**Background**

A car maker's body plants lift floor pans, engines and welding tools with six-axis jointed robots. The present arms are at the limit of their load. The plants will buy a heavier one under a framework contract, 500 a year. Each arm is assembled and delivered on its own pallet. The plants' control cabinets stay.

**Goals**

- Carry 360 kg at the tool flange, with 2,826 mm from the first axis to the wrist centre, and 50 kg of equipment on the forearm.
- Top speeds, from base to flange: 100, 90, 90, 120, 110 and 160°/s. The robot works three shifts with full load.
- Turn ±185° on its base, bend the wrist ±120°, and roll the wrist and the flange ±350° each.
- Return to a point within ±0.1 mm.
- Hold the full load in every pose with the power off, or after the loss of any pressure or supply.
- Sell for about 65,000 euros without the cabinet.

**Constraints**

- Foundations have eight M24 anchors in four pairs, 478 mm from the centre and 236 mm apart, with 20 mm locating pins between the anchors of a pair.
- Tools fit ISO 9409-1-200-11-M12.
- The hall crane lifts 3 t, robot and pallet together.
- Fork tines are 160 by 40 mm, at 540 mm centres.
- The hall is at 10 to 35 °C, with weld dust and oil mist. No oil may drip on car bodies.
- Tools need 24 V, 2 A and air at 6 bar on the forearm.
- Power comes from the cabinet at 400 V, three-phase. Cables must be changeable as complete, tested sets.
- Each axis is zeroed with the plants' probe, which screws onto an M14 × 1 thread and pushes a pin.

## Design

**Loads at full stretch**

1. **The shoulder sets the design.** With 1,300 mm from shoulder to elbow, 1,025 to the wrist and 290 to the flange, the load hangs 2,615 mm from the shoulder axis: 360 × 9.81 × 2.615 = 9.2 kN m. With the limb's own weight I estimate 22.3 kN m. The elbow carries about 7.3.

2. **Serial arm, wrist motors behind the elbow.** The three wrist motors weigh 60 kg. At the wrist they would add about 0.9 kN m to shoulder and elbow, all of the shoulder's margin. Behind the elbow they act as a counterweight, at the price of three concentric shafts through the forearm.

3. **One link arm beside the column.** A two-sided arm would need a second bearing and a wider column. One side is enough if the reducer's own bearing pair takes the tilting. The 1,010 kg beyond the elbow, 155 mm to one side of that bearing, give 1.5 kN m. The cylinder of decision 4 pulls 285 mm to the other side and gives far more: 79 kN × 0.285 m = 22.5 kN m.

**Carrying 22 kN m with an 8 kW motor**

4. **A gas-loaded oil cylinder helps the shoulder.** The motor and its 241:1 reducer give 9.2 kN m. A steel spring for the same pull would store ½ × 79 kN × 1.03 m = 41 kJ, over 200 kg of wire at 700 MPa. The cylinder group is estimated at 90 kg. Its 90 mm bore and 45 mm rod leave 4,771 mm², so 115 to 166 bar pulls with 55 to 79 kN. At full stretch it takes 72.3 kN × 0.202 m = 14.6 kN m. At most 8.3 is left in any pose.

5. **The brake doesn't rely on the cylinder.** 120 N m × 241 = 28.9 kN m holds the 22.3 with no pressure. A switch stops the robot under 90 or over 240 bar.

**Six drives from two motor types**

6. **The price decides this.** Three axes share a 190 mm motor and three a 155 mm one. A1 and A2 share a reducer size. Feedback is the motor's resolver, with no second encoder.

| Axis | Needed, kN m | Rated / peak, kN m | Reducer rating, kN m | Motor rpm at top speed |
|---|---|---|---|---|
| A1 | about 14 at 2 rad/s² | 7.65 / 15 | 12 | 3,350 |
| A2 | 8.3 | 9.2 / 22.5 | 12 | 3,615 |
| A3 | 7.3 | 8.6 / 18 | 9 | 3,615 |
| A4 | 1.0 from the load | 2.5 / 5.5 | 2.5 | 3,000 |
| A5 | 1.0 from the load | 2.5 / 5.5 | 2.5 | 2,980 |
| A6 | set by the load's offset | 1.6 / 3.0 | 1.6 | 2,960 |

7. **A4 and A5 start with toothed belts.** A first gear stage at 3,000 rpm would need ground gears and another oil bath. The belt pulls 46 N m / 44.6 mm = 1.0 kN at peak and runs dry. Motors slide to tighten it. A6 drives straight through a jaw coupling.

8. **The A3 axis lies 55 mm above the forearm's centreline.** Its 40 mm input shaft then passes over the 65 mm outer wrist shaft with 2.5 mm to spare.

**Structure**

9. **Ductile iron for the main castings.** Column, link arm and arm are hollow, with 13 to 14 mm general walls, to stay within the crane's limit. Near the elbow the link arm is about 240 mm each way. It carries 7.3 kN m + 9.9 kN × 0.4 m = 11.3 kN m, about 20 MPa. Welded boxes would need many fitted plates and stress relief before boring. At 500 a year, patterns and cores pay.

10. **The fork is aluminium A356.** It hangs over 2 m from the shoulder, where each kilogram costs about 21 N m. Eight M12 screws at 40 kN hold by friction 8 × 40 × 0.12 × 0.078 = 3.0 kN m of A4's 5.5 peak, so two 16 mm dowels share it.

**Turning past a full circle**

11. **A trailing stop on A1.** Fixed stops can't allow 370°. A loose ring with a 150 mm dog is dragged to a buffer, first touched at about 187°. A4 and A6 need no stops, since no cable of the robot's own passes the wrist. The tool's lead and air hose do. Both axes together can wind them by 700°, so they need the length for that, drawn in by a spring so that it can't catch. The robot's supply ends on the forearm, as the brief asks, so lead, hose and spring come with each tool, and the manual asks for them.

12. **Hoses go round the neck.** The A1 motor stands on the axis and blocks the centre. A hollow drive would need an offset motor and another gear stage. Two 60 mm hoses, about 1,700 mm long between clamps, roll in opposed U-loops. One feeds A1, A2 and the tool supply; the other feeds A3 to A6. Clamps open, so each set changes whole.

**Zeroing and oil**

13. **Each axis has a sprung feeler over a notch.** The plants' probe pushes it down. Pads and seats are machined.

14. **Lip seals, O-rings and gaskets close the oil baths.** The belt case stays dry.

**Making**

- Iron castings: sand cast, with cores where hollow, then milled, bored and drilled. Column and link arm need a boring mill at this volume.
- Fork, covers, motor plate and connection box: A356 castings, machined at seats and joints.
- Shafts, pins and cartridges: turned, and ground at bearing seats.
- Spur gears: 16MnCr5, hobbed, hardened and ground. Mitre gears are bought.
- Pallet: S235 plate, welded, then drilled so that welding can't move the holes.
- Brackets and lid: laser cut; the tool bracket is also bent.
- Bought: motors, reducers, bearings, seals, belts, coupling, accumulators, buffers, sockets and clamps.

**Assembly and service**

1. Bolt the base to the pallet; add stop ring, A1 reducer, column and A1 motor.
2. Bolt the A2 and A3 reducers into the link arm on the bench, then hoist it to the column.
3. Fit the A2 motor, then the arm and A3 motor.
4. Add wrist housing, A4 reducer and fork. Push in the two tubes from behind, each followed by its belt, and the inner shaft from the front.
5. Fit motor plate and wrist motors, then head, flange, spur gears and side covers.
6. Pin and charge the cylinder, fit the connection box and cables, close its lid, fill with oil and zero.

**Check against the brief**

- 360 kg at the flange: not yet shown. A2 needs 8.3 of its rated 9.2 kN m, but on estimated weights, which have to be worked out piece by piece before release. If they hold, A2's spare 0.9 kN m lets the load's centre lie about 250 mm ahead of the flange, no more. In a hall 10 K colder the cylinder gives 0.5 kN m less, which leaves about 110 mm.
- Reach: met, 500 + 1,300 + 1,026 = 2,826 mm.
- 50 kg on the forearm: met at A3, included in its 7.3 of 8.6 kN m. At A2 it takes 50 × 9.81 × 1.4 m = 0.7 kN m, to be counted with the weights above.
- Top speeds: met for each axis moved alone, at 3,615 of the main motors' 4,000 rpm and the wrist motors' rated 3,000. **Full load at top speed without pause: missed.** Lifting 8.3 kN m at 90°/s takes 13 kW from an 8.2 kW motor. Near top speed only about 58% of rated torque is continuous. A3's 7.3 kN m takes 11.5 kW, so the motor type they share with A1 needs 13 / 0.85 = 15.3 kW continuous at 3,615 rpm; whether the plants' cabinets can feed it is a question for the buyer.
- Three shifts: life isn't shown. For reducers, bearings, gears and belts it has to be worked out from the plants' work cycle.
- Travel: met by joints and stops: ±185° before A1's buffers at 187°, ±120° at A5, ±350° at A4 and A6. The hoses have little length to spare at the ends of A1's travel, which is to be tested.
- ±0.1 mm: to be tested.
- Holding: met for lost power. The brakes hold 28.9 kN m at A2 and A3 and at least 3.1 in the wrist, against 22.3, 7.3 and 1.0. With no pressure the A2 brake still holds, but its reducer then carries 22.3 kN m on a 12 kN m rating: to be tested. The parts list orders it for the brake's 28.9 kN m, 2.4 times that rating. The supplier must guarantee this, or A2 takes the next size up, heavier and dearer. **Holding after a torn belt: missed.** The brakes of A4 and A5 act through their belts, so a torn belt frees that axis. Each needs a second belt beside the first, either one able to hold the load alone, in a deeper belt case; every service must look for a torn one. The deeper case moves the wrist motors back, so their shafts, their cables and the room they swing in have to be worked out with it.
- Price: not costed; suppliers' quotes have to be added up before release. Two motor types, belts, single resolvers and sand castings serve it. The larger motors and second belts raise it, as would a larger A2 reducer.
- Foundation and tool flange: met, with eight M24 holes 478 mm out and 236 mm apart, pin holes between them, and eleven M12 on a 200 mm circle.
- Crane: met on mass, 2,570 kg nominal; the slinging is to be tested.
- Forks: met, openings 190 by 45 mm.
- Hall: to be tested. I expect 96 to 215 bar in the cylinder.
- No drips: to be tested.
- Tool supply, 400 V, cable sets and probe: met, by 0.75 mm² cores and a 10 mm hose, 400 V motors, clamps that open and M14 × 1 threads. The plants' cabinets must give A1 to A3 up to 75 A each at peak: to be tested, once the buyer has named their drives' ratings and data link.

Other weak spots: buffers and stops are replaced after a crash at speed. Thick places in column and arm may hide shrinkage voids, so first castings get an ultrasonic test. The reducers' peak torque and tilting capacity need the supplier's confirmation.

The second belts and the larger motors aren't drawn yet in the model below. Both hold up its release, as do the weights still to be worked out, the suppliers' quotes and the guarantee for the A2 reducer; the motors also need the buyer's answer on the cabinets.

design.py (build123d, millimetres) builds the pieces and their assembly, and ends with product, the parts list, where each made piece names the folder of its shop programs. Its other words: bodies: what moves as one, the first standing still; joins: how the copies of a body hold; joints: a tree, each at 0 in the pose drawn; loops: pins that close a linkage; couples: gears, screws, belts and cables; followers: pushed along until they touch; springs: their two ends; order: each copy with the way it comes from, and how far; show: about six seconds of the product at work; stands: false if it is held, hung or bolted down; mounted: what a wall, door or bench holds; pushed: stays until it is moved on; yearly: how many are made in a year; spec: the ratings, loads, sizes and flows of such a product; drives: what moves each axis; tools: tool points with their payload; harnesses: wires and cables with their ends, holds and runs, cut to length. Part 1 of 5:

FILE: design.py
"""Six-axis heavy-payload robot (360 kg, 2826 mm reach) on its assembly pallet."""
import math
from collections import defaultdict, namedtuple
from functools import cache

from build123d import *


# ---------------------------------------------------------------- axes
SHOULDER_X, SHOULDER_Z = 500, 1045
LINK_LENGTH, ELBOW_DROP, ARM_LENGTH, HAND_LENGTH = 1300, 55, 1025, 290
A2_POSE, A3_POSE = -129, 123
A1_RANGE, A2_RANGE, A3_RANGE, A4_RANGE, A5_RANGE, A6_RANGE = (-185, 185), (-130, 20), (-100, 144), (-350, 350), (-120, 120), (-350, 350)

# ---------------------------------------------------------------- fits and threads
PILOT_PLAY, SLIP, PRESS, LEAD, DRAIN, SQUEEZE = 0.06, 0.02, 0.04, 1, 8, 0.15
PITCH = {3: 0.5, 4: 0.7, 5: 0.8, 6: 1, 8: 1.25, 10: 1.5, 12: 1.75, 14: 1, 16: 2, 18: 1.5, 20: 2.5, 24: 3}  # M14 x 1: zeroing probe; M18 x 1.5: oil and gas ports
CLEARANCE = {3: 3.4, 4: 4.5, 5: 5.5, 6: 6.6, 8: 9, 10: 11, 12: 13.5, 16: 17.5, 20: 22, 24: 25}
GASKET, CORD_DEPTH, CORD_WIDTH = 1, 0.78, 1.35  # an O-ring's groove in cords: 22% squeeze, 75% full
COUNTERBORE, SPOT_FACE = {6: 11, 10: 18, 12: 26, 16: 26, 20: 33}, 3  # M12: with its washer

# ---------------------------------------------------------------- bought drives
# A reducer's z runs from its carrier's face into it; the case's flange lies between z0 and z1.
Reducer = namedtuple("Reducer", "flange pilot carrier height z0 z1 case_circle case_count case_screw carrier_circle carrier_angles carrier_screw bore")
MAIN = Reducer(500, 425, 370, 190, 70, 110, 464, 24, 16, 320, tuple(a for a in range(10, 360, 20) if a % 180 != 90), 20, 64)  # A1 and A2
ELBOW = Reducer(395, 325, 260, 170, 55, 85, 362, 24, 12, 200, tuple(range(15, 360, 30)), 16, 40)
ROLL = Reducer(272, 220, 190, 93, 22, 42, 248, 20, 10, 156, tuple(a + b for a in (90, 270) for b in (-36, -12, 12, 36)), 12, 65)
TILT = Reducer(272, 220, 190, 93, 73, 93, 248, 16, 10, 150, tuple(22.5 + 45 * k for k in range(8)), 12, 34)
HAND = Reducer(240, 185, 160, 90, 20, 40, 212, 16, 8, 100, tuple(range(15, 360, 30)), 10, 42)
REDUCERS = {"A1": MAIN, "A2": MAIN, "A3": ELBOW, "A4": ROLL, "A5": TILT, "A6": HAND}
# Diamond dowels clock a carrier on its pilot. The main axes have one, and their screws' friction carries 76 and 23 kN m; A4 and A5 have two, which share the peak torque with the screws
Dowels = namedtuple("Dowels", "circle angles d length")
CARRIER_DOWELS = {**{unit: Dowels(unit.carrier_circle, (0,), 16, 40) for unit in (MAIN, ELBOW)},
                  ROLL: Dowels(ROLL.carrier_circle, (0, 180), 16, 40), TILT: Dowels(TILT.carrier_circle, (90, 270), 16, 40), HAND: Dowels(136, (0,), 12, 24)}
DIAMOND_OVER, DIAMOND_UNDER = {4: 0.02, 8: 0.03, 12: 0.03, 16: 0.03}, 0.01  # the shanks are ground s6, the heads g6
OIL_CIRCLES, OIL_WAY = {MAIN: MAIN.carrier_circle, ELBOW: 230}, 12  # ports through the carriers, to the top and the sump of the gear room
FACE_RINGS = {MAIN: 140, ELBOW: 110, ROLL: 110, TILT: 172}  # O-rings in the carriers' faces
Motor = namedtuple("Motor", "square corner length pilot circle screw hole plate shaft shaft_length shoulder key key_length power_socket")
BIG = Motor(190, 250, 370, 180, 215, 12, 13.5, 16, 38, 62, 2, 10, 50, 40)  # A1 to A3, IEC flange FF215
SMALL = Motor(155, 196, 300, 130, 165, 10, 12, 13, 25, 61, 24, 8, 32, 26)  # A4 to A6, IEC flange FF165
SOCKET_HEIGHT, POWER_SOCKET_BACK, RESOLVER_SOCKET_BACK = 24, 95, 28

# ---------------------------------------------------------------- pallet
PALLET_X, PALLET_Y, PALLET_H, DECK, PALLET_PLATE = 1020, 880, 115, 25, 12
PALLET_NOTCH, PALLET_NOTCH_Y, PALLET_RAILS = (190, 45), 270, (-434, -150, 150, 434)
PALLET_LUG, PALLET_LUG_Z = (76, 50), 80

# ---------------------------------------------------------------- base (z from its foot)
FOOT_R, FOOT_FLAT, FOOT_H, FOOT_RELIEF, BASE_H = 550, 525, 40, 2, 470
PAD_WALL, PAD_WIDTH, FOOT_BOLT_X, FOOT_BOLT_Y = 436, 330, 478, 118
WINDOW, WINDOW_Z = (250, 70), 102
NECK_R, LEDGE_Z, RING_SEAT = 268, 440, 492
RING_R, RING_H, RING_COLLAR, RING_BORE = 280, 46, 29, RING_SEAT + 0.4
BASE_SKIN = [(0, 0), (FOOT_R, 0), (FOOT_R - 2, FOOT_H - 2, -4), (533, FOOT_H + 3), (482, 168, 25), (305, 190, 40), (NECK_R + 5, 232, 40), (NECK_R, LEDGE_Z), (RING_SEAT / 2, LEDGE_Z), (RING_SEAT / 2, BASE_H - LEAD), (RING_SEAT / 2 - LEAD, BASE_H), (0, BASE_H)]
BASE_ROOM = [(0, -10), (508, -10), (505, 50), (466, 148, -10), (290, 169, -16), (250, 222, -14), (246, 375), (MAIN.pilot / 2 + 4, 415), (0, 415)]
A1_BLOCK_FROM, A1_BLOCK_ARC, A1_BLOCK_R, A1_BLOCK_Z = 98, 30, 370, (392, 484)
A1_BUFFER, A1_BUFFER_X, A1_BUFFER_Z = (75, 50), 308, 442
DOG_WIDTH, DOG_R, DOG_Z, RING_SWING = 150, 356, (400, 524), 79
DOG_POCKET, DOG_POCKET_X = (24, 70), 318  # keeps its walls even
LUG_ANGLE, LUG_Z = 108, (494, 526)  # the column turns so far before a lug meets the dog: the buffers begin at 187 degrees

# ---------------------------------------------------------------- column (in the base's frame)
A1_FACE = BASE_H + MAIN.z1
BULKHEAD, MOTOR_BOSS, MOTOR_BOSS_D, PILOT_DEPTH = 50, 70, 356, 10  # the boss's milled face takes the motor, the carrier's screw heads and the plugs
DISC_R, DISC_Z, DISC_TOP, SKIRT_R = 440, 602, 626, 274
A2_FACE, SEAM_Y, DRUM_R, DRUM_END = -105, -207, 300, 105
COLUMN_DISC = [(0, LEDGE_Z + RING_H + 2), (SKIRT_R, LEDGE_Z + RING_H + 2), (SKIRT_R + 2, DISC_Z - 8, -18), (DISC_R, DISC_Z, -3), (DISC_R, DISC_TOP - 4, -4), (0, DISC_TOP + 4)]
COLUMN_DRUM = [(0, SEAM_Y), (DRUM_R - 4, SEAM_Y, -3), (DRUM_R, 0), (DRUM_R - 6, DRUM_END, 45), (0, DRUM_END)]
# x, bottom, top, left, right, fullness
COLUMN_ROWS = [(-535, 895, 1072, -95, 115, 2.6), (-430, 825, 1092, -150, 190, 3.5), (-310, 700, 1088, -200, 222, 4), (-180, 575, 1088, -232, 238, 5), (0, 520, 1160, -242, 240, 5),
               (170, 520, 1250, -215, 203, 5), (330, 555, 1305, -160, 198, 5), (500, 695, 1322, -98, 196, 5), (650, 815, 1265, -70, 180, 4)]
COLUMN_WALL, WELL_D, SIDE_WINDOW, SIDE_WINDOW_AT = 14, 384, (250, 200), (-40, 905)
TOE_RIB, TOE_RIB_AT = (48, 316), (394, 0, 642)  # across the front of the disc
A2_STOP_ANGLE, A2_STOP_R, A2_STOP_Y, STOP_BLOCK = 200, 336, -243, 50

# ---------------------------------------------------------------- link arm (x from A2 to A3, z to the rear)
HUB_Y, HUB_FACE = A2_FACE - MAIN.z1, -405
A3_FACE = -215
ELBOW_Y, ELBOW_R = A3_FACE - ELBOW.z1, 200
DISH_AT, ELBOW_SLANT, DISH_R, DISH_DEPTH = (1318, -466), 17, 134, 24
LINK_HUB = [(0, HUB_Y), (MAIN.flange / 2 + 2, HUB_Y), (MAIN.flange / 2 + 4, HUB_Y - 2), (DRUM_R + 3, HUB_Y - 2), (DRUM_R - 13, HUB_FACE + 6, 50), (0, HUB_FACE)]
# The beam seen along A2, at its inner side, its ridge and its outer side: y, the half widths at LINK_STATIONS, and the radius in which they meet round A3
LINK_STATIONS, ELBOW_FLARE = (-60, 240, 420, 650, 900), 20
LINK_PLANS = [(-220, (260, 196, 152, 110, 104), ELBOW_R - 2), (-362, (274, 214, 170, 130, 120), ELBOW_R - 6), (-570, (238, 168, 120, 82, 64), 110)]
# and from the front: (x, y) along its outer side as far as the dish, and along its inner side as far as the elbow's face
LINK_OUTER, LINK_INNER = [(-50, -550), (240, -562), (650, -554), (900, -545), (1165, -513)], [(-50, -226), (240, -246), (420, -280), (650, -298), (900, ELBOW_Y - 3)]
LINK_WALL, HUB_PILOT, ELBOW_PILOT = 13, 56, 30
LINK_BLEND, LINK_EDGE, LINK_RIDGE = 30, 12, 30
HUB_RIB, HUB_RIB_R, HUB_RIB_ARC, HUB_RIB_Y = 22, 175, (188, 260), -413  # round the crank pin, under the swing of the rod
ARCH, ARCH_LEAN = [(-15, -300), (36, -180), (58, -40), (80, 100), (100, 185), (170, 290)], 55
A3_STOP_R, A3_STOP_Y = 232, -252
ELBOW_RING, A3_FOOTING = 44, (84, 84)  # inside the beam, a footing carries the stop block into the elbow's ring

# ---------------------------------------------------------------- arm (x along A4, from below A3)
ARM_REAR, ARM_FRONT, ARM_FLANGE_R, ARM_SIDE, ARM_WALL = -300, 380, 154, 76, 13
# x, bottom, top, left, right, fullness
ARM_ROWS = [(ARM_REAR + 12, -143, 258, -178, 178, (2.5, 5)), (-190, -147, 254, -174, 176, (2.4, 5)), (0, -152, 228, -150, 168, (2.3, 3.2)), (150, -150, 178, -148, 154, (2.2, 2.5)),
            (280, -144, 146, -142, 142, 2.1), (ARM_FRONT - 12, -142, 142, -142, 142, 2)]
PLATE_SIZE, PLATE_Z, PLATE_CORNERS, MOTOR_PLATE = (372, 416), 58, (168, 70), 20
WEB_X, WEB = -222, 26  # carries the rear bearing of the drive shafts
ELBOW_OPENING, ELBOW_FLANGE_D, ELBOW_FLANGE, ELBOW_WELL_R, ELBOW_WELL = 230, 276, 22, 146, 114
LOAD_PAD, LOAD_PAD_AT, LOAD_PAD_BOLTS, LOAD_PAD_TOP = (88, 116), (96, -10, 258), (56, 84), 28
STOP_LUG = [(186, -18), (A3_STOP_R + 8, -18, 6), (A3_STOP_R + 6, 12, 20), (172, 76)]  # out from A3 and along the shroud: a striking face and a ramp behind it

# ---------------------------------------------------------------- wrist (x from the wrist centre)
A4_FACE, A5_FACE, A6_FACE = -339, 50, 262
FORK_REAR, ROOT_FRONT, CROSS_X = A4_FACE - 6, -175, -240
LEG_INSIDE, RIGHT_FACE, LEFT_FACE = 100, 135, 155
LEG_REAR_X, LEG_REAR_R, RIGHT_R, LEFT_R = -225, 92, 118, 154
COVER_H, COVER_RIM, COVER_EDGE, COVER_GRIP, PLUG_BOSS = 38, 20, 3, 8, 14
# The covers' crowns, outside and inside: (in from the edge, height)
COVER_CROWNS = {RIGHT_R: [(10, 14), (25, 26), (46, 35), (72, COVER_H)], LEFT_R: [(7, 15), (18, 27), (33, 35), (52, COVER_H)]}
COVER_ROOMS = {RIGHT_R: [(20, 11), (32, 23), (60, 30)], LEFT_R: [(19, 14), (24, 23), (44, 30)]}
# The fork's barrel before its two sides are faced: x, right, left, half height, fullness, crest
FORK_ROWS = [(-339, -129, 129, 129, 2, 0), (-320, -136, 153, 130, 2, 0), (-290, -156, 179, 131, 2.1, 0), (-245, -180, 205, 132, 2.2, 3), (-190, -189, 227, 134, 2.3, 15),
             (-135, -199, 257, 138, 2.4, 38), (-85, -206, 287, 144, 2.5, 66), (-42, -212, 334, 152, 2.5, 94), (0, -218, 323, 157, 2.5, 110)]
FORK_THROAT, FORK_EDGE = 30, 5
FORK_SLOT, FORK_SLOTS, FORK_JACKET = (56, 176), ((-70, 22), (81, 38)), [(94, -316), (112, -316), (112, -256), (94, -256)]
BEVEL_ROOM, CAP_D, CAP = 96, 126, 8
HOUSING_FLANGE, HOUSING_CIRCLE, HOUSING_PILOT = 22, 284, 240
NOSE_R, NOSE_END, HEAD_SIDE = 122, A6_FACE - HAND.z1, LEG_INSIDE - 4
HEAD_ROWS = [(0, -190, 260, 150, 2.5, 90), (28, -184, 250, 148, 2.5, 85), (70, -158, 205, 137, 2.4, 60), (112, -119, 150, 118, 2.2, 26), (148, -100, 112, 104, 2, 4), (170, -107, 109, 107, 2, 0),
             (190, -119, 119, 120, 2, 0), *((x, -NOSE_R, NOSE_R, NOSE_R, 2, 0) for x in (204, NOSE_END))]
NOSE_SCOOP = [(0, 130), (104, 130), (113, 166), (NOSE_R + 8, 188), (NOSE_R + 8, 300), (0, 300)]  # in the fork, round the head at the ends of its swing
TOOL_D, TOOL_CIRCLE, TOOL_RECESS, TOOL_RECESS_DEPTH = 250, 200, 125, 8  # ISO 9409-1-200-11-M12

# ---------------------------------------------------------------- wrist gearing
MODULE, BACKLASH, GEAR_FACE, GEAR_LIFT = 2.5, 0.15, 18, 3
END_Z, A6_IDLER_Z, A5_IDLER_Z, A5_INPUT_Z = 30, 33, 42, 84
# A4 and A5 start with dry toothed belts, HTD 8M: 14 m/s at 3000 rpm, and a pull of 1.0 kN at the peak torque of 46 N m
PULLEY_Z, WHEEL_Z, BELT_Z, BELT_PITCH, BELT_WIDTH = 35, 70, 100, 8, 12
BELT_CORD, BELT_BACK, BELT_TOOTH, PULLEY_GROOVE, TOOTH_SINK = 0.686, 1.55, 2.55, 2.75, 0.8  # pitch line to land and to back; radii, and their centre under the land
PULLEY_FLANGE, PULLEY_RIM, BELT_TAKE_UP = 2, 4, 2
Bevel = namedtuple("Bevel", "teeth face back hub end bore")  # back and end: from the apex
SMALL_BEVEL, LARGE_BEVEL, BEVEL_PIN = Bevel(22, 12, 30, 38, 46, 25), Bevel(34, 15, 47, 60, 75, 45), 38
RATIOS = {"A1": 201, "A2": 241, "A3": 241, "A4": 75, "A5": 29, "A6": 111}
Bearing = namedtuple("Bearing", "bore outside width")
B6005, B6205, B6009, B6013, B22213 = Bearing(25, 47, 12), Bearing(25, 52, 15), Bearing(45, 75, 16), Bearing(65, 100, 18), Bearing(65, 120, 31)
HK2520, HK4520, AXK2542, NEEDLE_SEAT, CUP_GRIP = Bearing(25, 32, 20), Bearing(45, 52, 20), Bearing(25, 42, 4), 22, 0.02  # drawn cups sit in N6
FRONT_SEAT, MIDDLE_SEAT = 30, 186  # from the front of the A5 tube; the middle bearing keeps the A6 shaft's whirl over 3900 rpm, 1.3 times its top speed
A3_SEAL, A4_SEAL, TRUNNION_SEAL = Bearing(55, 90, 10), Bearing(80, 100, 10), Bearing(65, 100, 10)  # DIN 3760
CARRIER_SEAL, TUBE_SEAL = Bearing(45, ROLL.bore, 8), Bearing(45, 55, 7)  # both run on the A5 tube: one keeps the wrist's oil in, the other A4's
A6_SEAL = Bearing(25, 32, 6)  # in the mouth of the A5 tube: keeps the wrist's oil from the needle bearings and the belts
Cartridge = namedtuple("Cartridge", "d nose face flange circle")  # nose and face: from the bevel's apex
SMALL_CARTRIDGE, LARGE_CARTRIDGE, CARTRIDGE_FLANGE = Cartridge(65, 50, RIGHT_FACE, 98, 82), Cartridge(92, 80, LEFT_FACE, 124, 108), 12
GEAR_HUB, A4_WHEEL_X, A5_WHEEL_X, MOTOR_SPREAD, WHEEL_LIP = 20, -276, -278, 27, 3
DOG_SCREW_Z, DOG_POINT = GEAR_FACE + 12, (4, 3)  # ISO 4028 M6
KEY, KEY_H, KEY_SEAT, KEYWAY, SHORT_KEY, LONG_KEY, SQUARE_KEY = 8, 7, 4, 3.3, 18, 28, 20  # DIN 6885 A; the last is form B
SPLINES, SPLINE_ROOT, SPLINE_TIP, SPLINE_WIDTH, SPLINE_HUB, SPLINE_PLAY = 6, 21, 25, 5, 13, 0.08  # ISO 14; A5's 108 N m (237 at peak) press its flanks with 41 MPa (90)
CLIP_GROOVE, CLIP = 23.9, 1.3  # DIN 471, shaft 25
TUBE_GROOVE_D, TUBE_GROOVE_WIDTH, TUBE_CLIP = 42.5, 1.85, 1.75  # DIN 471, shaft 45
SEAT_GRIP, RING_GRIP = 0.01, 0.012  # k5 and M6 for the ring that turns; the one that stands has h6 or J6, drawn at its nominal size
JOURNAL = (25 + SEAT_GRIP) / 2
BORE_CLIP_GROOVE, BORE_CLIP, BORE_CLIP_LAND = 55, 2.15, 4.5  # DIN 472, bore 52
LANTERN, SHIM = 110, 1
COUPLING_D, COUPLING_HUB, COUPLING_GAP, SPIDER, SPIDER_BORE, JAW_R = 55, 20, 18, 14, 27, 17  # jaw coupling, size 24
# keys: (middle from the rear end, length); seat: the stretch that grips a ball bearing; dog: side and place of the hole for its wheel's screw
Shaft = namedtuple("Shaft", "d bore rear front keys seat dog")
A5_WHEEL_SEAT = GEAR_FACE + GEAR_HUB - WHEEL_LIP
A4_SHAFT = Shaft(65, 52, A4_WHEEL_X, 584, ((19, LONG_KEY), (841, LONG_KEY)), (0, 72), (1, DOG_SCREW_Z))
A5_SHAFT = Shaft(45, 32, A5_WHEEL_X - A5_WHEEL_SEAT, 735, ((18, LONG_KEY), (1035, SHORT_KEY)), (999, 1048), (-1, A5_WHEEL_SEAT - DOG_SCREW_Z))
A6_SHAFT = Shaft(25, 0, -354, 765, ((12, SHORT_KEY),), (0, 39), ())

# ---------------------------------------------------------------- counterbalance
BALANCER_Y, PIVOT_X, PIVOT_Z, CRANK = -440, -430, 985, 210
PIN_SEAT, PIN_D, PIN_DEPTH, PIN_GRIP, PIN_FILLET, PIN_BOSS, PIN_FLOOR = -410, 80, 72, 0.07, 1.2, 124, 32  # bent with 61 MPa at most
HORN_ROOT, HORN_TAIL = 250, 520  # from the pin's seat to the column's near and far wall
EYE_D, EYE_WIDTH, EYE_SHANK, EYE_NECK, EYE_SHOULDER, STUD = 164, 40, 112, 60, 110, 52
ROD_NECK, ROD_FLATS = (40, 14), 36
BARREL_D, BARREL_SPIGOT, BORE_D, ROD_D, BARREL_FROM, BARREL_TO, SEAL_LEAD = 105, 104.6, 90, 45, 115, 516, (1.8, 5)  # seals go on over 20 degrees
BOTTOM_D, BOTTOM, BOTTOM_SPIGOT, BOTTOM_WEB, TIE_RODS, TIE_ROD, TIE_THREAD = 172, 29, 11, 136, (104, 80), 465, 22
MANIFOLD, MANIFOLD_SEAT, ACCUMULATOR_D, ACCUMULATOR_H, ACCUMULATOR_OFFSET = (320, 120, 60), 10, 144, 270, 130
PISTON, PISTON_SEAT, PISTON_WEB, ROD_LENGTH, GLAND, GLAND_D, GLAND_SPIGOT, GLAND_CIRCLE = 50, 35, 15, 445, 26, 80, 20, 100

# ---------------------------------------------------------------- zeroing: on each axis a feeler in one link finds a notch on the next
A2_ZERO, A3_ZERO, GAUGE_ANGLE = -90, 90, 18  # the other axes are zeroed at 0
GAUGE_GAP, GAUGE_REACH, GAUGE_PLATE, GAUGE_PAD, GAUGE_FOOT, GAUGE_FLATS, GAUGE_GUARD = 20, 74, 8, (28, 32), 10, 16, 18
NOTCH_HEAD, NOTCH_DEPTH, FEELER_TIP, FEELER_TRAVEL = 3, 1.5, 15, 4
FLANGE_GAUGE_REACH, GAUGE_SEAT, NOTCH_PAD, NOTCH_D = 56, 20, (18, 24), 12  # every pad and seat is machined, so that the feeler stands 2 over the pin within 0.4

# ---------------------------------------------------------------- hoses and connection box
HOSE_BORE, HOSE_D, CLAMP_H, CLAMP_FOOT, CLAMP_SCREWS, COLLAR_SCREWS = 45, 60, 46, 12, 104, 76
# The clamps of the two loops point along the neck, so that the loops meet in front of it; left one first
LOOP_ANGLES, LOOP_FOOT_R, LOOP_NECK_R, LOOP_HUG, LOOP_PAD_Z, LOOP_LENGTHS = (86, -118), (390, 412), (404, 412), 312, 188, (1700, 1690)
BOX, BOX_X, BOX_Z, BOX_STAND, BOX_CORNER = (300, 360, 170), -460, 202, 54, 22
BOX_WALL, BOX_DRAFT, BOX_LIP, BOX_FLANGE, BOX_FOOT, BOX_FOOT_X, BOX_SOLE, SHEET = 6, 1.5, 18, 10, (96, 122), -370, 8, 3
BOARD, BOARD_HOLES, BOARD_T, STANDOFF = (160, 100), (150, 90), 1.6, 10
RESOLVER_PLUG_X, RESOLVER_PLUG_Y = range(-60, 61, 24), 34

# ---------------------------------------------------------------- lofted bodies
DRAFT = math.tan(math.radians(1.5))


def quarters(y0, y1, z0, z1, fullness, y):
    """Of an outline round (y, 0): each quarter's width, height, sense and fullness."""
    low, high = fullness if isinstance(fullness, tuple) else (fullness, fullness)
    return (y1 - y, z1, 1, high), (y0 - y, z1, -1, low), (y0 - y, z0, 1, low), (y1 - y, z0, -1, high)


def section(x, y0, y1, z0, z1, fullness, crest=None):
    """The outline across x, drafted both ways from z = 0. Fullness 2 is an ellipse, 5 a crowned square, a pair one for each side; it is highest at y = crest, or else in the middle."""
    y, edges = (y0 + y1) / 2 if crest is None else crest, []
    for a, b, way, full in quarters(y0, y1, z0, z1, fullness, y):
        pull = (0.5 ** (1 / full) - 0.5) / 0.375
        leaning = a - math.copysign(DRAFT * pull * b, a)
        edges.append(Edge.make_bezier(*[(x, y + a, 0), (x, y + leaning, pull * b), (x, y + pull * leaning, b), (x, y, b)][::way]))
    return Wire(edges)


def core_section(x, y0, y1, z0, z1, fullness):
    """The octagon that fits in that outline."""
    y, corners = (y0 + y1) / 2, []
    for a, b, way, full in quarters(y0, y1, z0, z1, fullness, y):
        a, b = 0.97 * a, 0.97 * b
        cut = (1.02 - 0.5 ** (1 / full)) * (abs(a) + abs(b))
        corners += [(x, y + a, b - math.copysign(cut, b)), (x, y + a - math.copysign(cut, a), b)][::way]
    return Wire.make_polygon(corners)


def even(rows, count=20):
    """Rows at even steps, on curves that pass through the given ones and never overshoot them."""
    steps = [math.dist(a[:4], b[:4]) for a, b in zip(rows, rows[1:])]
    rates = [[(v - u) / h for u, v in zip(a, b)] for a, b, h in zip(rows, rows[1:], steps)]
    slopes = [rates[0], *([2 * p * q / (p + q) if p * q > 0 else 0 for p, q in zip(a, b)] for a, b in zip(rates, rates[1:])), rates[-1]]
    between = []
    for i in range(1, count):
        s, k = i * sum(steps) / count, 0
        while s > steps[k]:
            s, k = s - steps[k], k + 1
        t, h = s / steps[k], steps[k]
        between.append([(1 - t) ** 2 * ((1 + 2 * t) * a + t * h * p) + t * t * ((3 - 2 * t) * b + (t - 1) * h * q) for a, b, p, q in zip(rows[k], rows[k + 1], slopes[k], slopes[k + 1])])
    return [rows[0], *between, rows[-1]]


def body(rows, wall=0, at=Plane.XY):
    """A smooth solid through rows (x, y0, y1, z0, z1, fullness); with a wall, the room inside it."""
    sections = []
    for k, row in enumerate(rows):
        before, after = rows[max(k - 1, 0)], rows[min(k + 1, len(rows) - 1)]
        insets = [wall * math.hypot(1, (after[i] - before[i]) / (after[0] - before[0])) for i in range(1, 5)]
        sections.append(at * (core_section if wall else section)(row[0], *(side + way * inset for side, way, inset in zip(row[1:5], (1, -1, 1, -1), insets)), row[5]))
    return Solid.make_loft(sections, ruled=bool(wall))


# ---------------------------------------------------------------- features
X, Y, Z = Vector(1, 0, 0), Vector(0, 1, 0), Vector(0, 0, 1)


def seat(at, out, along=None):
    """A place on a face: its z points out of the metal."""
    return Plane(at, along or (Y if abs(Vector(out).X) > 0.9 else X), out).location


def up(z):
    return Pos(0, 0, z)


HERE, OVER = Location(), Rot(180, 0, 0)


def polar(r, angle, z=0):
    return Vector(r * math.cos(math.radians(angle)), r * math.sin(math.radians(angle)), z)


def circle(on, d, angles):
    """Places on a bolt circle; a count spaces them evenly, astride the x axis."""
    if isinstance(angles, int):
        angles = [(k + 0.5) * 360 / angles for k in range(angles)]
    return [on * Pos(polar(d / 2, a)) for a in angles]


def lifted(places, by):
    return [p * up(by) for p in places]


def outline(points, plane=Plane.XY):
    """A sketch through (u, v) corners; a third number rounds that corner, or chamfers it if negative."""
    with BuildSketch(plane) as sketch:
        with BuildLine():
            Polyline(*[p[:2] for p in points], close=True)
        make_face()
        for p in points:
            if len(p) > 2:
                (fillet if p[2] > 0 else chamfer)(sketch.vertices().sort_by_distance((p[0], p[1], 0))[0], abs(p[2]))
    return sketch.sketch


def turned(profile, on=HERE, mode=Mode.ADD, arc=360):
    """Revolves (radius, z) corners about a place's z."""
    revolve(outline(profile, Plane(on * Plane.XZ.location)), Axis(on), arc, mode=mode)


def boss(on, d, z0, z1, mode=Mode.ADD):
    with BuildSketch(Plane(on * up(z0))) as sketch:
        Circle(d / 2)
    extrude(sketch.sketch, z1 - z0, mode=mode)


def bore(on, d, z0, z1):
    boss(on, d, z0, z1, Mode.SUBTRACT)


def pad(on, size, depth, corner=10, draft=3, mode=Mode.ADD):
    """A drafted block whose top is the place's face."""
    sketches = []
    for z in (0, -depth):
        grow = -z * math.tan(math.radians(draft))
        with BuildSketch(Plane(on * up(z))) as sketch:
            RectangleRounded(size[0] + 2 * grow, size[1] + 2 * grow, corner + grow)
        sketches.append(sketch.sketch)
    loft(sketches, ruled=True, mode=mode)


# A machined recess with its lead-in; cored is the hole that the casting has under its floor.
Recess = namedtuple("Recess", "on d depth cored")
# Holes of one size: kind is "tap", "ream", "drill" or "flat"; each starts `above` over its place.
Holes = namedtuple("Holes", "places kind d depth above", defaults=[0])


def recess(on, d, depth, cored=0):
    turned([(0, 1), (d / 2 + LEAD, 1), (d / 2 + LEAD, 0), (d / 2, -LEAD), (d / 2, -depth), (0, -depth)], on, Mode.SUBTRACT)


def tapped(places, m, depth=None):
    return Holes(places, "tap", m, depth or 2 * m)


def through(places, m, depth):
    return Holes(places, "drill", CLEARANCE[m], depth + 1)


def sunk(places, m, above):
    """A counterbore or spot face down to the places."""
    return Holes(places, "flat", COUNTERBORE[m], 0, above)


def drill(groups):
    tools = []
    for h in groups:
        r, end = h.d / 2, -h.depth
        profile = [(0, h.above), (r, h.above), (r, end)]
        if h.kind == "tap":
            r, end = (h.d - PITCH[h.d]) / 2, end - 3 * PITCH[h.d]
            profile += [(r, -h.depth), (r, end)]
        profile.append((0, end if h.kind == "flat" else end - 0.6 * r))
        tool = Solid.revolve(outline(profile, Plane.XZ).face(), 360, Axis.Z)
        tools += [p * tool for p in h.places]
    add(tools, mode=Mode.SUBTRACT, clean=False)


def machine(recesses, holes):
    for r in recesses:
        recess(*r)
    drill(holes)


def case_bolts(unit, on, side=-1):
    """Where a reducer's case screws enter the casting; side 1: the casting lies on the carrier's side of the flange."""
    return circle(on * (up(unit.z0) if side > 0 else up(unit.z1) * OVER), unit.case_circle, unit.case_count)


def carrier_bolts(unit, on):
    return circle(on * OVER, unit.carrier_circle, unit.carrier_angles)


def dowel_holes(unit, on, play=0):
    pins = CARRIER_DOWELS[unit]
    return Holes(circle(on, pins.circle, pins.angles), "ream", pins.d + play, pins.length / 2 + 1)


def oil_ports(unit, on):
    return circle(on, OIL_CIRCLES[unit], (90, 270)) if unit in OIL_CIRCLES else []


# An O-ring in a spigot of diameter d, with its middle at z.
Cord = namedtuple("Cord", "d z cord")


def cord_groove(ring, r, inward=1):
    """The groove's corners, rising, in a face of radius r."""
    floor, half = ring.d / 2 - inward * CORD_DEPTH * ring.cord, CORD_WIDTH * ring.cord / 2
    return [(r, ring.z - half), (floor, ring.z - half), (floor, ring.z + half), (r, ring.z + half)]


def face_groove(on, size, cord):
    """For an O-ring of that bore in a flat face."""
    a, b = (size / 2 + cord * (1 + s * CORD_WIDTH) / 2 for s in (-1, 1))
    turned([(a, 1), (b, 1), (b, -CORD_DEPTH * cord), (a, -CORD_DEPTH * cord)], on, Mode.SUBTRACT)


def motor_bolts(motor, on):
    return circle(on, motor.circle, 4)


def clamp_bolts(clamps):
    return [c * Pos(0, s * CLAMP_SCREWS / 2) for c in clamps for s in (-1, 1)]


def loop_clamps(radii, z, out):
    return [seat(polar(r, a, z), out, polar(-1, a + math.copysign(math.degrees(math.asin(LOOP_HUG / r)), a))) for a, r in zip(LOOP_ANGLES, radii)]


def square_bolts(on, x, y=None):
    return [on * Pos(a * x / 2, b * (y or x) / 2) for a in (-1, 1) for b in (-1, 1)]


def swung(angle):
    """Turns x up toward z, about a level axis."""
    return Rot(0, -angle, 0)


def buffer_pair(block):
    return [block * seat((0, 0, s * STOP_BLOCK / 2), s * Z) for s in (-1, 1)]


def pin_seat(on):
    return Recess(on, PIN_D, PIN_DEPTH, 0)


def gauge_pad(notch, reach=GAUGE_REACH):
    """Where the bracket stands that holds a feeler over this notch, reaching along the notch's x."""
    return notch * Pos(-reach, 0, GAUGE_GAP - GAUGE_PLATE)


GAUGE_BOLTS, GAUGE_PINS = ([Pos(x, s * y) for s in (-1, 1)] for x, y in ((5, 8), (-7, 9)))


def gauge_holes(foot):
    return [tapped([foot * p for p in GAUGE_BOLTS], 6, 10), Holes([foot * p for p in GAUGE_PINS], "ream", 4, 9)]


def notch_hole(*notches):
    return Holes(list(notches), "ream", 6, 9)


def creases(part, angle=40):
    """The edges at which two faces meet at more than that angle."""
    normals = defaultdict(list)
    for face in part.faces():
        for edge in face.edges():
            normals[edge].append(face.normal_at(edge @ 0.5))
    return ShapeList(edge for edge, n in normals.items() if n[0].get_angle(n[-1]) > angle)


def stub(on, d, depth, foot=4):
    """A round cast boss whose top is the place's face."""
    turned([(0, 0), (d / 2, 0), (d / 2 + foot, -depth), (0, -depth)], on)


# ---------------------------------------------------------------- frames of the links
BASE = up(PALLET_H)
SHOULDER = Pos(SHOULDER_X, 0, SHOULDER_Z)
LINK = BASE * SHOULDER * Rot(0, A2_POSE, 0)
ARM = LINK * Pos(LINK_LENGTH, 0, 0) * Rot(0, A3_POSE, 0) * up(-ELBOW_DROP)
WRIST = ARM * Pos(ARM_LENGTH, 0, 0)
ALONG_X, ALONG_Y = seat((0, 0, 0), X), seat((0, 0, 0), Y)
CLAMP_PAD = (50, 132)

# ---------------------------------------------------------------- pallet
FOOT_BOLTS = [Rot(0, 0, a) * Pos(FOOT_BOLT_X, s * FOOT_BOLT_Y, FOOT_H) for a in (0, 180, 90, 270) for s in (-1, 1)]
FOOT_PINS = [Rot(0, 0, a) * Pos(FOOT_BOLT_X, 0, FOOT_H) for a in (0, 180, 90, 270)]
DECK_OPENING, FOOT_PIN, FOOT_PIN_DEPTH = 500, 20, 22
TOW_BAR = 400
DECK_HOLES = [tapped(lifted(FOOT_BOLTS[:4], DECK - FOOT_H), 24, DECK + 6), Holes(lifted(FOOT_PINS[:2], DECK - FOOT_H), "ream", FOOT_PIN, DECK + 2),
              tapped([seat((PALLET_X / 2, s * TOW_BAR / 2, DECK / 2), X) for s in (-1, 1)], 16)]


def deck_flat():
    with BuildSketch() as flat:
        RectangleRounded(PALLET_X, PALLET_Y, 4)
        Circle(DECK_OPENING / 2, mode=Mode.SUBTRACT)
    return flat.sketch


def make_pallet_deck():
    with BuildPart() as deck:
        extrude(deck_flat(), DECK)
        drill(DECK_HOLES)
    return deck.part


def make_pallet_end():
    with BuildPart() as end:
        with BuildSketch():
            Rectangle(PALLET_Y, PALLET_H - DECK, align=(Align.CENTER, Align.MIN))
            with Locations((-PALLET_NOTCH_Y, 0), (PALLET_NOTCH_Y, 0)):
                RectangleRounded(PALLET_NOTCH[0], 2 * PALLET_NOTCH[1], 8, mode=Mode.SUBTRACT)
            with Locations((0, 48)):
                Circle(15, mode=Mode.SUBTRACT)  # for the towing pin
        extrude(amount=PALLET_PLATE)
    return end.part


def make_pallet_rail():
    with BuildPart() as rail:
        with BuildSketch():
            Rectangle(PALLET_X - 2 * PALLET_PLATE, PALLET_H - DECK, align=(Align.CENTER, Align.MIN))
        extrude(amount=PALLET_PLATE)
    return rail.part


def make_pallet_lug():
    """For lashing, under each side pad of the base."""
    length, height = PALLET_LUG
    with BuildPart() as lug:
        with BuildSketch():
            Rectangle(length - height / 2, height, align=(Align.MIN, Align.CENTER))
            with Locations((length - height / 2, 0)):
                Circle(height / 2)
                Circle(11, mode=Mode.SUBTRACT)
        extrude(amount=PALLET_PLATE)
    return lug.part


DIAMOND_R, DIAMOND_SHANK_R, DIAMOND_HEAD, DIAMOND_LAND, DIAMOND_WAIST = (FOOT_PIN + SLIP) / 2, (FOOT_PIN + 0.04) / 2, 28, 2.5, 14  # the shank is s6
DIAMOND_PROFILE = [(0, -FOOT_PIN_DEPTH), (DIAMOND_R - 0.5, -FOOT_PIN_DEPTH), (DIAMOND_SHANK_R, 1 - FOOT_PIN_DEPTH), (DIAMOND_SHANK_R, -2), (DIAMOND_R, -1),
                   (DIAMOND_R, DIAMOND_HEAD - 4), (DIAMOND_R - 1.5, DIAMOND_HEAD), (0, DIAMOND_HEAD)]


def diamond(d=FOOT_PIN):
    waist, land = DIAMOND_WAIST * d / FOOT_PIN, min(DIAMOND_LAND, d / 4)
    tip = math.sqrt(d ** 2 - land ** 2) / 2 * waist / (waist - land)
    return outline([(waist / 2, 0), (0, tip), (-waist / 2, 0), (0, -tip)])


def make_diamond_pin():
    """Its lands stand across the line to the round dowel, so the pitches of deck and base may differ by 0.3 each way"""
    head = diamond()
    with BuildPart() as pin:
        turned(DIAMOND_PROFILE)
        with BuildSketch():
            Circle(FOOT_PIN)
            add(head, mode=Mode.SUBTRACT)
        extrude(amount=DIAMOND_HEAD, mode=Mode.SUBTRACT)
    return pin.part


def diamond_dowel_profile(d, length):
    shank, head, end, half = (d + DIAMOND_OVER[d]) / 2, (d - DIAMOND_UNDER) / 2, d / 2 - 0.5, length / 2
    return [(0, 0), (end, 0), (shank, LEAD), (shank, half - LEAD), (head, half), (head, length - LEAD), (end, length), (0, length)]


def make_diamond_dowel(d, length):
    """Its lands stand across the line to the pilot or the round dowel"""
    head = diamond(d)
    with BuildPart() as pin:
        turned(diamond_dowel_profile(d, length))
        with BuildSketch(Plane.XY.offset(length / 2)):
            Circle(d)
            add(head, mode=Mode.SUBTRACT)
        extrude(amount=length / 2, mode=Mode.SUBTRACT)
    return pin.part


# ---------------------------------------------------------------- base
A1_UNIT = up(A1_FACE) * OVER
A1_BUFFERS = [Rot(0, 0, s * RING_SWING) * seat((A1_BUFFER_X, s * (DOG_WIDTH / 2 + A1_BUFFER[1]), A1_BUFFER_Z), -s * Y) for s in (1, -1)]
A1_BLOCKS = [Rot(0, 0, A1_BLOCK_FROM), Rot(0, 0, -A1_BLOCK_FROM - A1_BLOCK_ARC)]
BOX_FEET = square_bolts(Pos(BOX_FOOT_X, 0, BOX_Z), 64, 90)
BASE_CLAMPS = loop_clamps(LOOP_FOOT_R, LOOP_PAD_Z, Z)
A1_GAUGE_R, A1_GAUGE_ARC = 322, 12  # the lug behind one stop block
A1_NOTCH = Rot(0, 0, -A1_BLOCK_FROM - A1_BLOCK_ARC - A1_GAUGE_ARC / 2) * Pos(A1_GAUGE_R, 0, LUG_Z[0] - 2) * OVER
A1_SEAT = A1_NOTCH * up(GAUGE_GAP)
BASE_EYES = circle(up(179), 790, (0, 180))  # for eye bolts
BASE_DRAINS = Holes(circle(up(176), 890, (-28, 28, 152, 208)), "drill", DRAIN, 30)  # they also hold it for machining
BASE_RECESSES = [Recess(up(BASE_H), MAIN.pilot, BASE_H - BASE_ROOM[-1][1] + 1, MAIN.pilot)]
BASE_HOLES = [through(FOOT_BOLTS, 24, FOOT_H), Holes(FOOT_PINS, "ream", FOOT_PIN + 0.1, FOOT_H + 2),
              tapped(case_bolts(MAIN, A1_UNIT), MAIN.case_screw), tapped(A1_BUFFERS, 12), tapped(BOX_FEET + clamp_bolts(BASE_CLAMPS), 8),
              tapped([A1_SEAT], 10, 15), tapped(lifted(BASE_EYES, 2), 20, 31)]


def stop_block(place, buffer_seat):
    """Its face is parallel to the dog's when they meet."""
    low, high = A1_BLOCK_Z
    with BuildPart() as block:
        turned([(NECK_R - 10, low), (A1_BLOCK_R, low), (A1_BLOCK_R - 2, high, 8), (RING_R + 6, high, 4), (RING_R + 5, LEDGE_Z - 4), (NECK_R - 10, LEDGE_Z - 4)], place, arc=A1_BLOCK_ARC)
        split(bisect_by=Plane(buffer_seat), keep=Keep.BOTTOM)
    return block.part


@cache
def base_skin():
    with BuildPart() as skin:
        turned(BASE_SKIN)
        for a in range(0, 360, 90):
            side = Rot(0, 0, a)
            pad(side * Pos(PAD_WALL + 100, 0, FOOT_H) * OVER, (200, PAD_WIDTH), 170, 25, 6, Mode.SUBTRACT)  # sunk bolt pad
            pad(side * Pos(FOOT_FLAT + 50, 0, -1) * OVER, (100, 500), 60, 5, 2, Mode.SUBTRACT)  # flat on the foot
            pad(side * Pos(PAD_WIDTH / 2 + 200, PAD_WIDTH / 2 + 200, FOOT_RELIEF), (400, 400), 4, 5, 0, Mode.SUBTRACT)  # it stands on the four milled pads only
        add([stop_block(*places) for places in zip(A1_BLOCKS, A1_BUFFERS)])
        low, high = A1_SEAT.position.Z + 2, A1_BLOCK_Z[1]
        turned([(RING_R + 14, low), (A1_GAUGE_R + 26, low), (A1_GAUGE_R + 26, high), (RING_R + 14, high)], A1_BLOCKS[1] * Rot(0, 0, 1 - A1_GAUGE_ARC), arc=A1_GAUGE_ARC)
        stub(A1_SEAT, GAUGE_SEAT, 4, 1)
        for foot in BOX_FEET:
            stub(foot, 32, 32)
        for clamp in BASE_CLAMPS:
            pad(clamp, CLAMP_PAD, LOOP_PAD_Z - FOOT_H + 2)
    return skin.part


@cache
def base_room():
    with BuildPart() as room:
        turned(BASE_ROOM)
        for a in range(0, 360, 90):
            pad(Rot(0, 0, a) * Pos(PAD_WALL + 86, 0, -20) * OVER, (200, PAD_WIDTH + 30), 220, 35, 6, Mode.SUBTRACT)
        for a in range(45, 360, 90):
            pad(Rot(0, 0, a) * seat((420, 0, WINDOW_Z), -X), WINDOW, 125, 16, 2)
    return room.part


def make_base():
    with BuildPart() as base:
        add(base_skin())
        add(base_room(), mode=Mode.SUBTRACT)
        machine(BASE_RECESSES, [*BASE_HOLES, BASE_DRAINS])
    return base.part


RING_TOOLING = Holes(circle(up(RING_H), 2 * RING_R - 28, (45, 135, 225, 315)), "drill", 6, RING_H + 1)  # hold it for machining


def stop_ring_skin():
    inside, half, (low, high) = RING_BORE / 2, DOG_WIDTH / 2, (z - LEDGE_Z for z in DOG_Z)
    flank = [(half + low * DRAFT, low), (half, 0), (half - high * DRAFT, high)]
    with BuildPart() as ring:
        turned([(NECK_R + 6, 0), (NECK_R + 7, low), (DOG_R - 1, low, -3), (DOG_R, 0), (DOG_R - 2, high, -3), (RING_R + 3, high), (RING_R + 2, RING_H), (NECK_R + 6, RING_H)], Rot(0, 0, -30), arc=60)
        extrude(outline(flank + [(-y, z) for y, z in flank[::-1]], Plane.YZ), DOG_R + 1, X, mode=Mode.INTERSECT)
        turned([(inside, 0), (RING_R, 0), (RING_R - 1.5, RING_H, 3), (inside + 8, RING_H), (inside + 7, RING_COLLAR), (inside, RING_COLLAR)], Rot(0, 0, 180))
        for end, depth in ((up(high), high - RING_H + 8), (up(low) * OVER, -low - 8)):
            pad(Pos(DOG_POCKET_X, 0) * end * up(-depth) * OVER, DOG_POCKET, depth + 1, 8, 3, Mode.SUBTRACT)
    return ring.part


def make_stop_ring():
    """Trailing stop of A1: a lug of the column drags its dog round to a buffer, whose whole face the dog covers. The reducer's flange keeps it down.
    A crash at full speed, 213 kN, twists the dog's 150 x 46 root with 170 MPa."""
    with BuildPart() as ring:
        add(stop_ring_skin())
        drill([RING_TOOLING])
    return ring.part


# ---------------------------------------------------------------- column
DRUM = SHOULDER * ALONG_Y
A2_UNIT = DRUM * up(A2_FACE) * OVER
A1_MOTOR, A2_MOTOR = up(A1_FACE + MOTOR_BOSS) * Rot(0, 0, 90), DRUM * up(A2_FACE + MOTOR_BOSS) * Rot(0, 0, 180)
PIVOT = seat((PIVOT_X, PIN_SEAT, PIVOT_Z), -Y)
A2_BLOCK = SHOULDER * swung(A2_STOP_ANGLE) * Pos(A2_STOP_R, A2_STOP_Y, 0)
LOOP_CLAMPS = loop_clamps(LOOP_NECK_R, DISC_Z - 8, -Z)
DISC_CLAMPS = [seat((-45, -262, 722), polar(1, -118), polar(1, -28)), seat((-186, -322, DISC_TOP + 8), Z, polar(1, -30))]
COLUMN_SADDLES = [seat((-170, 340, DISC_TOP + 24), Z, polar(1, 25)), seat(polar(412, 140, DISC_Z - 8), -Z, polar(1, 235))]
MAIN_BOLTS = [p for unit in (A1_UNIT, A2_UNIT) for p in lifted(carrier_bolts(MAIN, unit), MOTOR_BOSS)]
MAIN_PLUGS = [p for unit in (A1_UNIT, A2_UNIT) for p in oil_ports(MAIN, unit * OVER * up(MOTOR_BOSS))]
EARTH_PILLAR = seat((335, -240, DISC_TOP + 24), Z)
COLUMN_EYES = [Pos(SHOULDER_X, 0, SHOULDER_Z + DRUM_R + 6), Pos(-300, 0, 1105)]  # for eye bolts
A2_NOTCH = swung(GAUGE_ANGLE + A2_ZERO) * seat((DRUM_R + 5, HUB_Y - 12, 0), X, -Y)  # on the link arm
A2_GAUGE = SHOULDER * swung(-A2_ZERO) * A2_NOTCH
A2_PAD = gauge_pad(A2_GAUGE)
COLUMN_RECESSES = [*(Recess(unit * up(PILOT_DEPTH), MAIN.carrier, PILOT_DEPTH, 120) for unit in (A1_UNIT, A2_UNIT)), *(Recess(m, BIG.pilot, 6, 120) for m in (A1_MOTOR, A2_MOTOR)), pin_seat(PIVOT)]
COLUMN_HOLES = [through(MAIN_BOLTS, 20, MOTOR_BOSS), dowel_holes(MAIN, A1_UNIT), dowel_holes(MAIN, A2_UNIT), tapped([PIVOT * up(-PIN_DEPTH)], 16, PIN_FLOOR + 4),
                tapped(MAIN_PLUGS, 18, 16), Holes(MAIN_PLUGS, "drill", OIL_WAY, MOTOR_BOSS + 1), tapped(motor_bolts(BIG, A1_MOTOR) + motor_bolts(BIG, A2_MOTOR), BIG.screw),
                tapped(buffer_pair(A2_BLOCK), 10, 16), tapped(clamp_bolts(LOOP_CLAMPS + DISC_CLAMPS), 8), tapped([EARTH_PILLAR], 12, 14), tapped(COLUMN_SADDLES, 6),
                tapped(COLUMN_EYES, 20, 42), notch_hole(A1_NOTCH), *gauge_holes(A2_PAD)]
COLUMN_LUG = [(250, 0), (334, 0, 4), (305, 85, 10), (210, 85)]  # drags the stop ring's dog
# Holes in the disc and in the A2 bulkhead hold it for machining, and drain it afterwards
DISC_DRAINS = Holes(circle(up(DISC_TOP), 830, (-95, -60, 60, 106)), "drill", DRAIN, DISC_TOP - DISC_Z + 4)
DRUM_DRAINS = Holes(circle(A2_UNIT * up(PILOT_DEPTH), 402, 12), "drill", DRAIN, PILOT_DEPTH + BULKHEAD + 2)
# The counterbalance's horn is a tube that runs through both walls of the tail
HORN = [(0, 0), (PIN_BOSS / 2 + 4, 0, -4), (86, 20 - HORN_ROOT), (96, PIN_SEAT), (0, PIN_SEAT)]
HORN_TIE = [(0, 40 - HORN_ROOT), (90, 40 - HORN_ROOT), (90, -20 - HORN_ROOT), (54, -HORN_TAIL), (54, -HORN_TAIL - 100), (0, -HORN_TAIL - 100)]

HORN_CORE = [(0, -PIN_DEPTH - PIN_FLOOR), (56, -PIN_DEPTH - PIN_FLOOR, -12), (66, -HORN_ROOT), (36, -HORN_TAIL), (36, -HORN_TAIL - 130), (0, -HORN_TAIL - 130)]


@cache
def column_skin():
    with BuildPart() as skin:
        add(body(COLUMN_ROWS, at=Plane.XZ))
        split(bisect_by=Plane.XY.offset(DISC_Z + 8))
        turned(COLUMN_DRUM, DRUM)
        turned(COLUMN_DISC)
        turned(HORN, PIVOT)
        for s in (-1, 1):
            extrude(outline([(x, s * (DOG_WIDTH / 2 + y), *corner) for x, y, *corner in COLUMN_LUG], Plane(Rot(0, 0, s * LUG_ANGLE) * up(LUG_Z[0]))), LUG_Z[1] - LUG_Z[0], Z)
        r, half = (size / 2 for size in TOE_RIB)
        turned([(0, -half), (r, -half, r - 2), (r, half, r - 2), (0, half)], seat(TOE_RIB_AT, Y, -Z))
        pad(A2_BLOCK * seat((0, -30, 0), -Y), (60, STOP_BLOCK), 100, 5, 0)
        for clamp, depth in zip(LOOP_CLAMPS + DISC_CLAMPS, (26, 26, 64, 24)):
            pad(clamp, CLAMP_PAD, depth)
        for place, depth in zip((EARTH_PILLAR, *COLUMN_SADDLES), (34, 34, 16)):
            stub(place, 30, depth)
        for place in COLUMN_EYES:
            stub(place, 44, 26)
        stub(A1_NOTCH, GAUGE_SEAT, 4, 1)
        pad(seat((0, DISC_R + 28, DISC_TOP + 4), Y), (50, 50), 50, 5)  # it lies on this foot while the A2 seat is cut
        pad(A2_PAD, GAUGE_PAD, 26, 4)
    return skin.part


@cache
def column_room():
    floor = A1_FACE + BULKHEAD
    with BuildPart() as room:
        add(body(COLUMN_ROWS, COLUMN_WALL, at=Plane.XZ))
        split(bisect_by=Plane.YZ.offset(COLUMN_ROWS[0][0] + COLUMN_WALL))
        split(bisect_by=Plane.XY.offset(floor + 8))
        bore(DRUM, 2 * DRUM_R - 36, -300, 300)
        bore(DRUM * Pos(200, 0), 2 * DRUM_R + 200, -300, 300)
        bore(up(floor), MOTOR_BOSS_D + 14, 0, 30)
        turned([(0, A1_FACE + MOTOR_BOSS), (MOTOR_BOSS_D / 2, A1_FACE + MOTOR_BOSS), (MOTOR_BOSS_D / 2 + 3, floor), (WELL_D / 2, floor), (WELL_D / 2 + 6, 1300), (0, 1300)])  # well of the A1 motor
        turned(HORN_TIE, PIVOT, Mode.SUBTRACT)
        turned(HORN_CORE, PIVOT)
        boss(Pos(PIVOT_X, 0, PIVOT_Z), 40, -90, 0)  # holds the horn's core, on the tube's neutral side
        with BuildSketch(Plane.XZ):
            with Locations(SIDE_WINDOW_AT):
                RectangleRounded(*SIDE_WINDOW, 70)
        extrude(amount=290, both=True)
    return room.part


@cache
def column_pockets():
    """Round the two reducers and the A2 motor."""
    wide, floor = MAIN.flange / 2 + 6, A2_FACE + BULKHEAD
    with BuildPart() as pockets:
        for unit in (A1_UNIT, A2_UNIT):
            turned([(0, -MOTOR_BOSS - 5), (60, -MOTOR_BOSS - 5), (60, PILOT_DEPTH), (wide, PILOT_DEPTH, -10), (wide + 1, 89), (wide + 5, 93), (wide + 5, 125), (0, 125)], unit)
        turned([(0, A2_FACE + MOTOR_BOSS), (MOTOR_BOSS_D / 2, A2_FACE + MOTOR_BOSS), (MOTOR_BOSS_D / 2 + 3, floor), (210, floor), (225, floor - 14), (270, floor - 14, -14), (270, DRUM_END - 40, -14), (212, DRUM_END - 22), (216, 220), (0, 220)], DRUM)
    return pockets.part


@cache
def column_notch():
    """Where the cables rise through the disc."""
    with BuildPart() as notch:
        pad(Pos(-420, 0, DISC_TOP + 20), (190, 370), 70, 30, 1.5)
    return notch.part


def make_column():
    with BuildPart() as column:
        add(column_skin())
        for hollow in (column_room(), column_pockets(), column_notch()):
            add(hollow, mode=Mode.SUBTRACT)
        machine(COLUMN_RECESSES, [*COLUMN_HOLES, DISC_DRAINS, DRUM_DRAINS])
    return column.part


# ---------------------------------------------------------------- link arm
HUB_UNIT, ELBOW_AXIS = ALONG_Y * up(A2_FACE) * OVER, Pos(LINK_LENGTH, 0, 0) * ALONG_Y
ELBOW_UNIT = ELBOW_AXIS * up(A3_FACE) * OVER
DISH = Pos(DISH_AT) * Rot(0, 0, ELBOW_SLANT) * seat((0, 0, 0), -Y)
CRANK_PIN = seat((0, PIN_SEAT, CRANK), -Y)
A3_BLOCK = Pos(LINK_LENGTH - A3_STOP_R, A3_STOP_Y, 0)
A3_FOOTING_AT = seat((LINK_LENGTH - A3_STOP_R, ELBOW_Y - ELBOW_RING, 0), -Y)
LINK_COLLAR = seat((52, -484, -60), -X)
LINK_CLAMPS = [seat((320, -566, 30), -Y), seat((1010, -542, 36), -Y) * Rot(0, 0, 18), seat((505, -280, 70), Y) * Rot(0, 0, -60)]
LINK_WINDOW, LINK_WINDOW_X = (190, 84), 385  # the cable set leaves here
LINK_EYE = seat((LINK_LENGTH + ELBOW_R + 10, ELBOW_Y - 48, 0), X)  # for the eye bolt by which the crane holds it
HUB_DATUMS = [swung(A2_POSE + a) * seat((DRUM_R - 4, HUB_FACE + 60, 0), X) for a in (0, 30)]  # cast locating bosses
A3_GAUGE = up(ELBOW_DROP) * swung(GAUGE_ANGLE) * seat((ELBOW_R + 2, ELBOW_Y - 11, 0), X, -Y)  # in the arm's frame
A3_PAD = gauge_pad(A3_GAUGE)
A3_NOTCH = Pos(LINK_LENGTH, 0, 0) * swung(-A3_ZERO) * up(-ELBOW_DROP) * A3_GAUGE
STOP_LEAD = {"A2": 14.5, "A3": 20}  # degrees from a lug's middle to its block's at the end of the range
LINK_RECESSES = [Recess(ALONG_Y * up(HUB_Y), MAIN.pilot, HUB_PILOT, MAIN.pilot), Recess(ELBOW_AXIS * up(ELBOW_Y), ELBOW.pilot, ELBOW_PILOT, ELBOW.pilot), pin_seat(CRANK_PIN)]
PIN_RELIEF = [(22, 2 - PIN_DEPTH), (22, -6 - PIN_DEPTH), (PIN_D / 2 + 1, -6 - PIN_DEPTH, 2), (PIN_D / 2 + 1, 2 - PIN_DEPTH)]  # drills and wheel run out here
NOTCH_SINK = 1.5
NOTCH_SEATS = Holes([A2_NOTCH * up(NOTCH_SINK), A3_NOTCH * up(NOTCH_SINK)], "drill", NOTCH_D + 2, NOTCH_SINK - 0.6)  # the rim of each pin's head seats on a drilled cone
LINK_HOLES = [tapped(case_bolts(MAIN, HUB_UNIT), MAIN.case_screw), tapped(case_bolts(ELBOW, ELBOW_UNIT), ELBOW.case_screw), tapped(buffer_pair(A3_BLOCK), 10, 16),
              tapped(clamp_bolts(LINK_CLAMPS), 8, 32), tapped(square_bolts(LINK_COLLAR, COLLAR_SCREWS), 6), tapped([CRANK_PIN * up(-PIN_DEPTH)], 16, PIN_FLOOR + 4), tapped([LINK_EYE], 20, 50), NOTCH_SEATS, notch_hole(A2_NOTCH, A3_NOTCH)]

# Slanted holes from under the two outer clamps hold it on the angle plate, with the elbow or the hub on top, and drain it afterwards
LINK_SLANTS, LINK_DRAIN_EXITS = (41, -36), (398, 335)
LINK_TIES = [[seat((clamp * Pos(0, across, 12)).position, polar(-1, 90 - slant), Z) for clamp in LINK_CLAMPS[:2] for across in (-20, 20)] for slant in LINK_SLANTS]
LINK_DRAINS = Holes([*LINK_TIES[0], *LINK_TIES[1], *(p * up(-length) * OVER for ties, length in zip((LINK_TIES[0][:2], LINK_TIES[1][2:]), LINK_DRAIN_EXITS) for p in ties)], "drill", DRAIN, 64)


@cache
def link_arch():
    """The scoop under the beam's outer wall, where the cable set enters and the rod eye swings."""
    sketches = []
    for y, lean in ((HUB_Y + 5, -ARCH_LEAN), (HUB_FACE - 170, ARCH_LEAN)):
        with BuildSketch(Plane.XZ.offset(-y)) as sketch:
            with BuildLine():
                arch = Spline(*[(x + lean, z) for x, z in ARCH])
                Polyline(arch @ 1, (-160, ARCH[-1][1]), (-160, ARCH[0][1]), arch @ 0)
            make_face()
        sketches.append(sketch.sketch)
    with BuildPart() as scoop:
        loft(sketches, ruled=True)
    return scoop.part


def link_plan(y, halves, radius, wall):
    with BuildSketch(Plane.XZ.offset(-y)) as plan:
        with BuildLine():
            head = ThreePointArc(*[LINK_LENGTH * X + polar(radius - wall, a) for a in (-90 - ELBOW_FLARE, 0, 90 + ELBOW_FLARE)])
            sides = [Spline(*[(x, s * (half - wall)) for x, half in zip(LINK_STATIONS, halves)], head @ (s > 0), tangents=[polar(1, -s * 11), polar(1, s * ELBOW_FLARE)]) for s in (-1, 1)]
            Line(*[side @ 0 for side in sides])
        make_face()
    return plan.sketch


def link_side(z, wall):
    """Drafted from z = 0 on the outer and the inner side."""
    inset = wall + DRAFT * abs(z)
    with BuildSketch(Plane.XY.offset(z)) as side:
        with BuildLine():
            outer = Spline(*[(x, y + inset) for x, y in LINK_OUTER], tangents=[polar(1, -4), polar(1, ELBOW_SLANT)])
            inner = Spline(*[(x, y - inset) for x, y in LINK_INNER], tangents=[X, X])
            slant = PolarLine(outer @ 1, 2 * ELBOW_R, ELBOW_SLANT)
            Polyline(slant @ 1, ((slant @ 1).X, (inner @ 1).Y), inner @ 1)
            Line(outer @ 0, inner @ 0)
        make_face()
    return side.sketch


def link_body(wall=0):
    """Six-sided, its flanks running on round the elbow; with a wall, the room inside it."""
    plans, sides = [link_plan(*plan, wall) for plan in LINK_PLANS], [link_side(z, wall) for z in (-DRUM_R, 0, DRUM_R)]
    with BuildPart() as beam:
        loft(plans, ruled=True)
        loft(sides, ruled=True, mode=Mode.INTERSECT)
    return beam.part


def link_beam():
    with BuildPart() as beam:
        add(link_body())
        ridge = LINK_PLANS[1][0]
        fillet(beam.edges().filter_by_position(Axis.Y, ridge - 1, ridge + 1), LINK_RIDGE)
        add(link_arch(), mode=Mode.SUBTRACT)
        fillet(creases(beam.part), LINK_EDGE)
    return beam.part
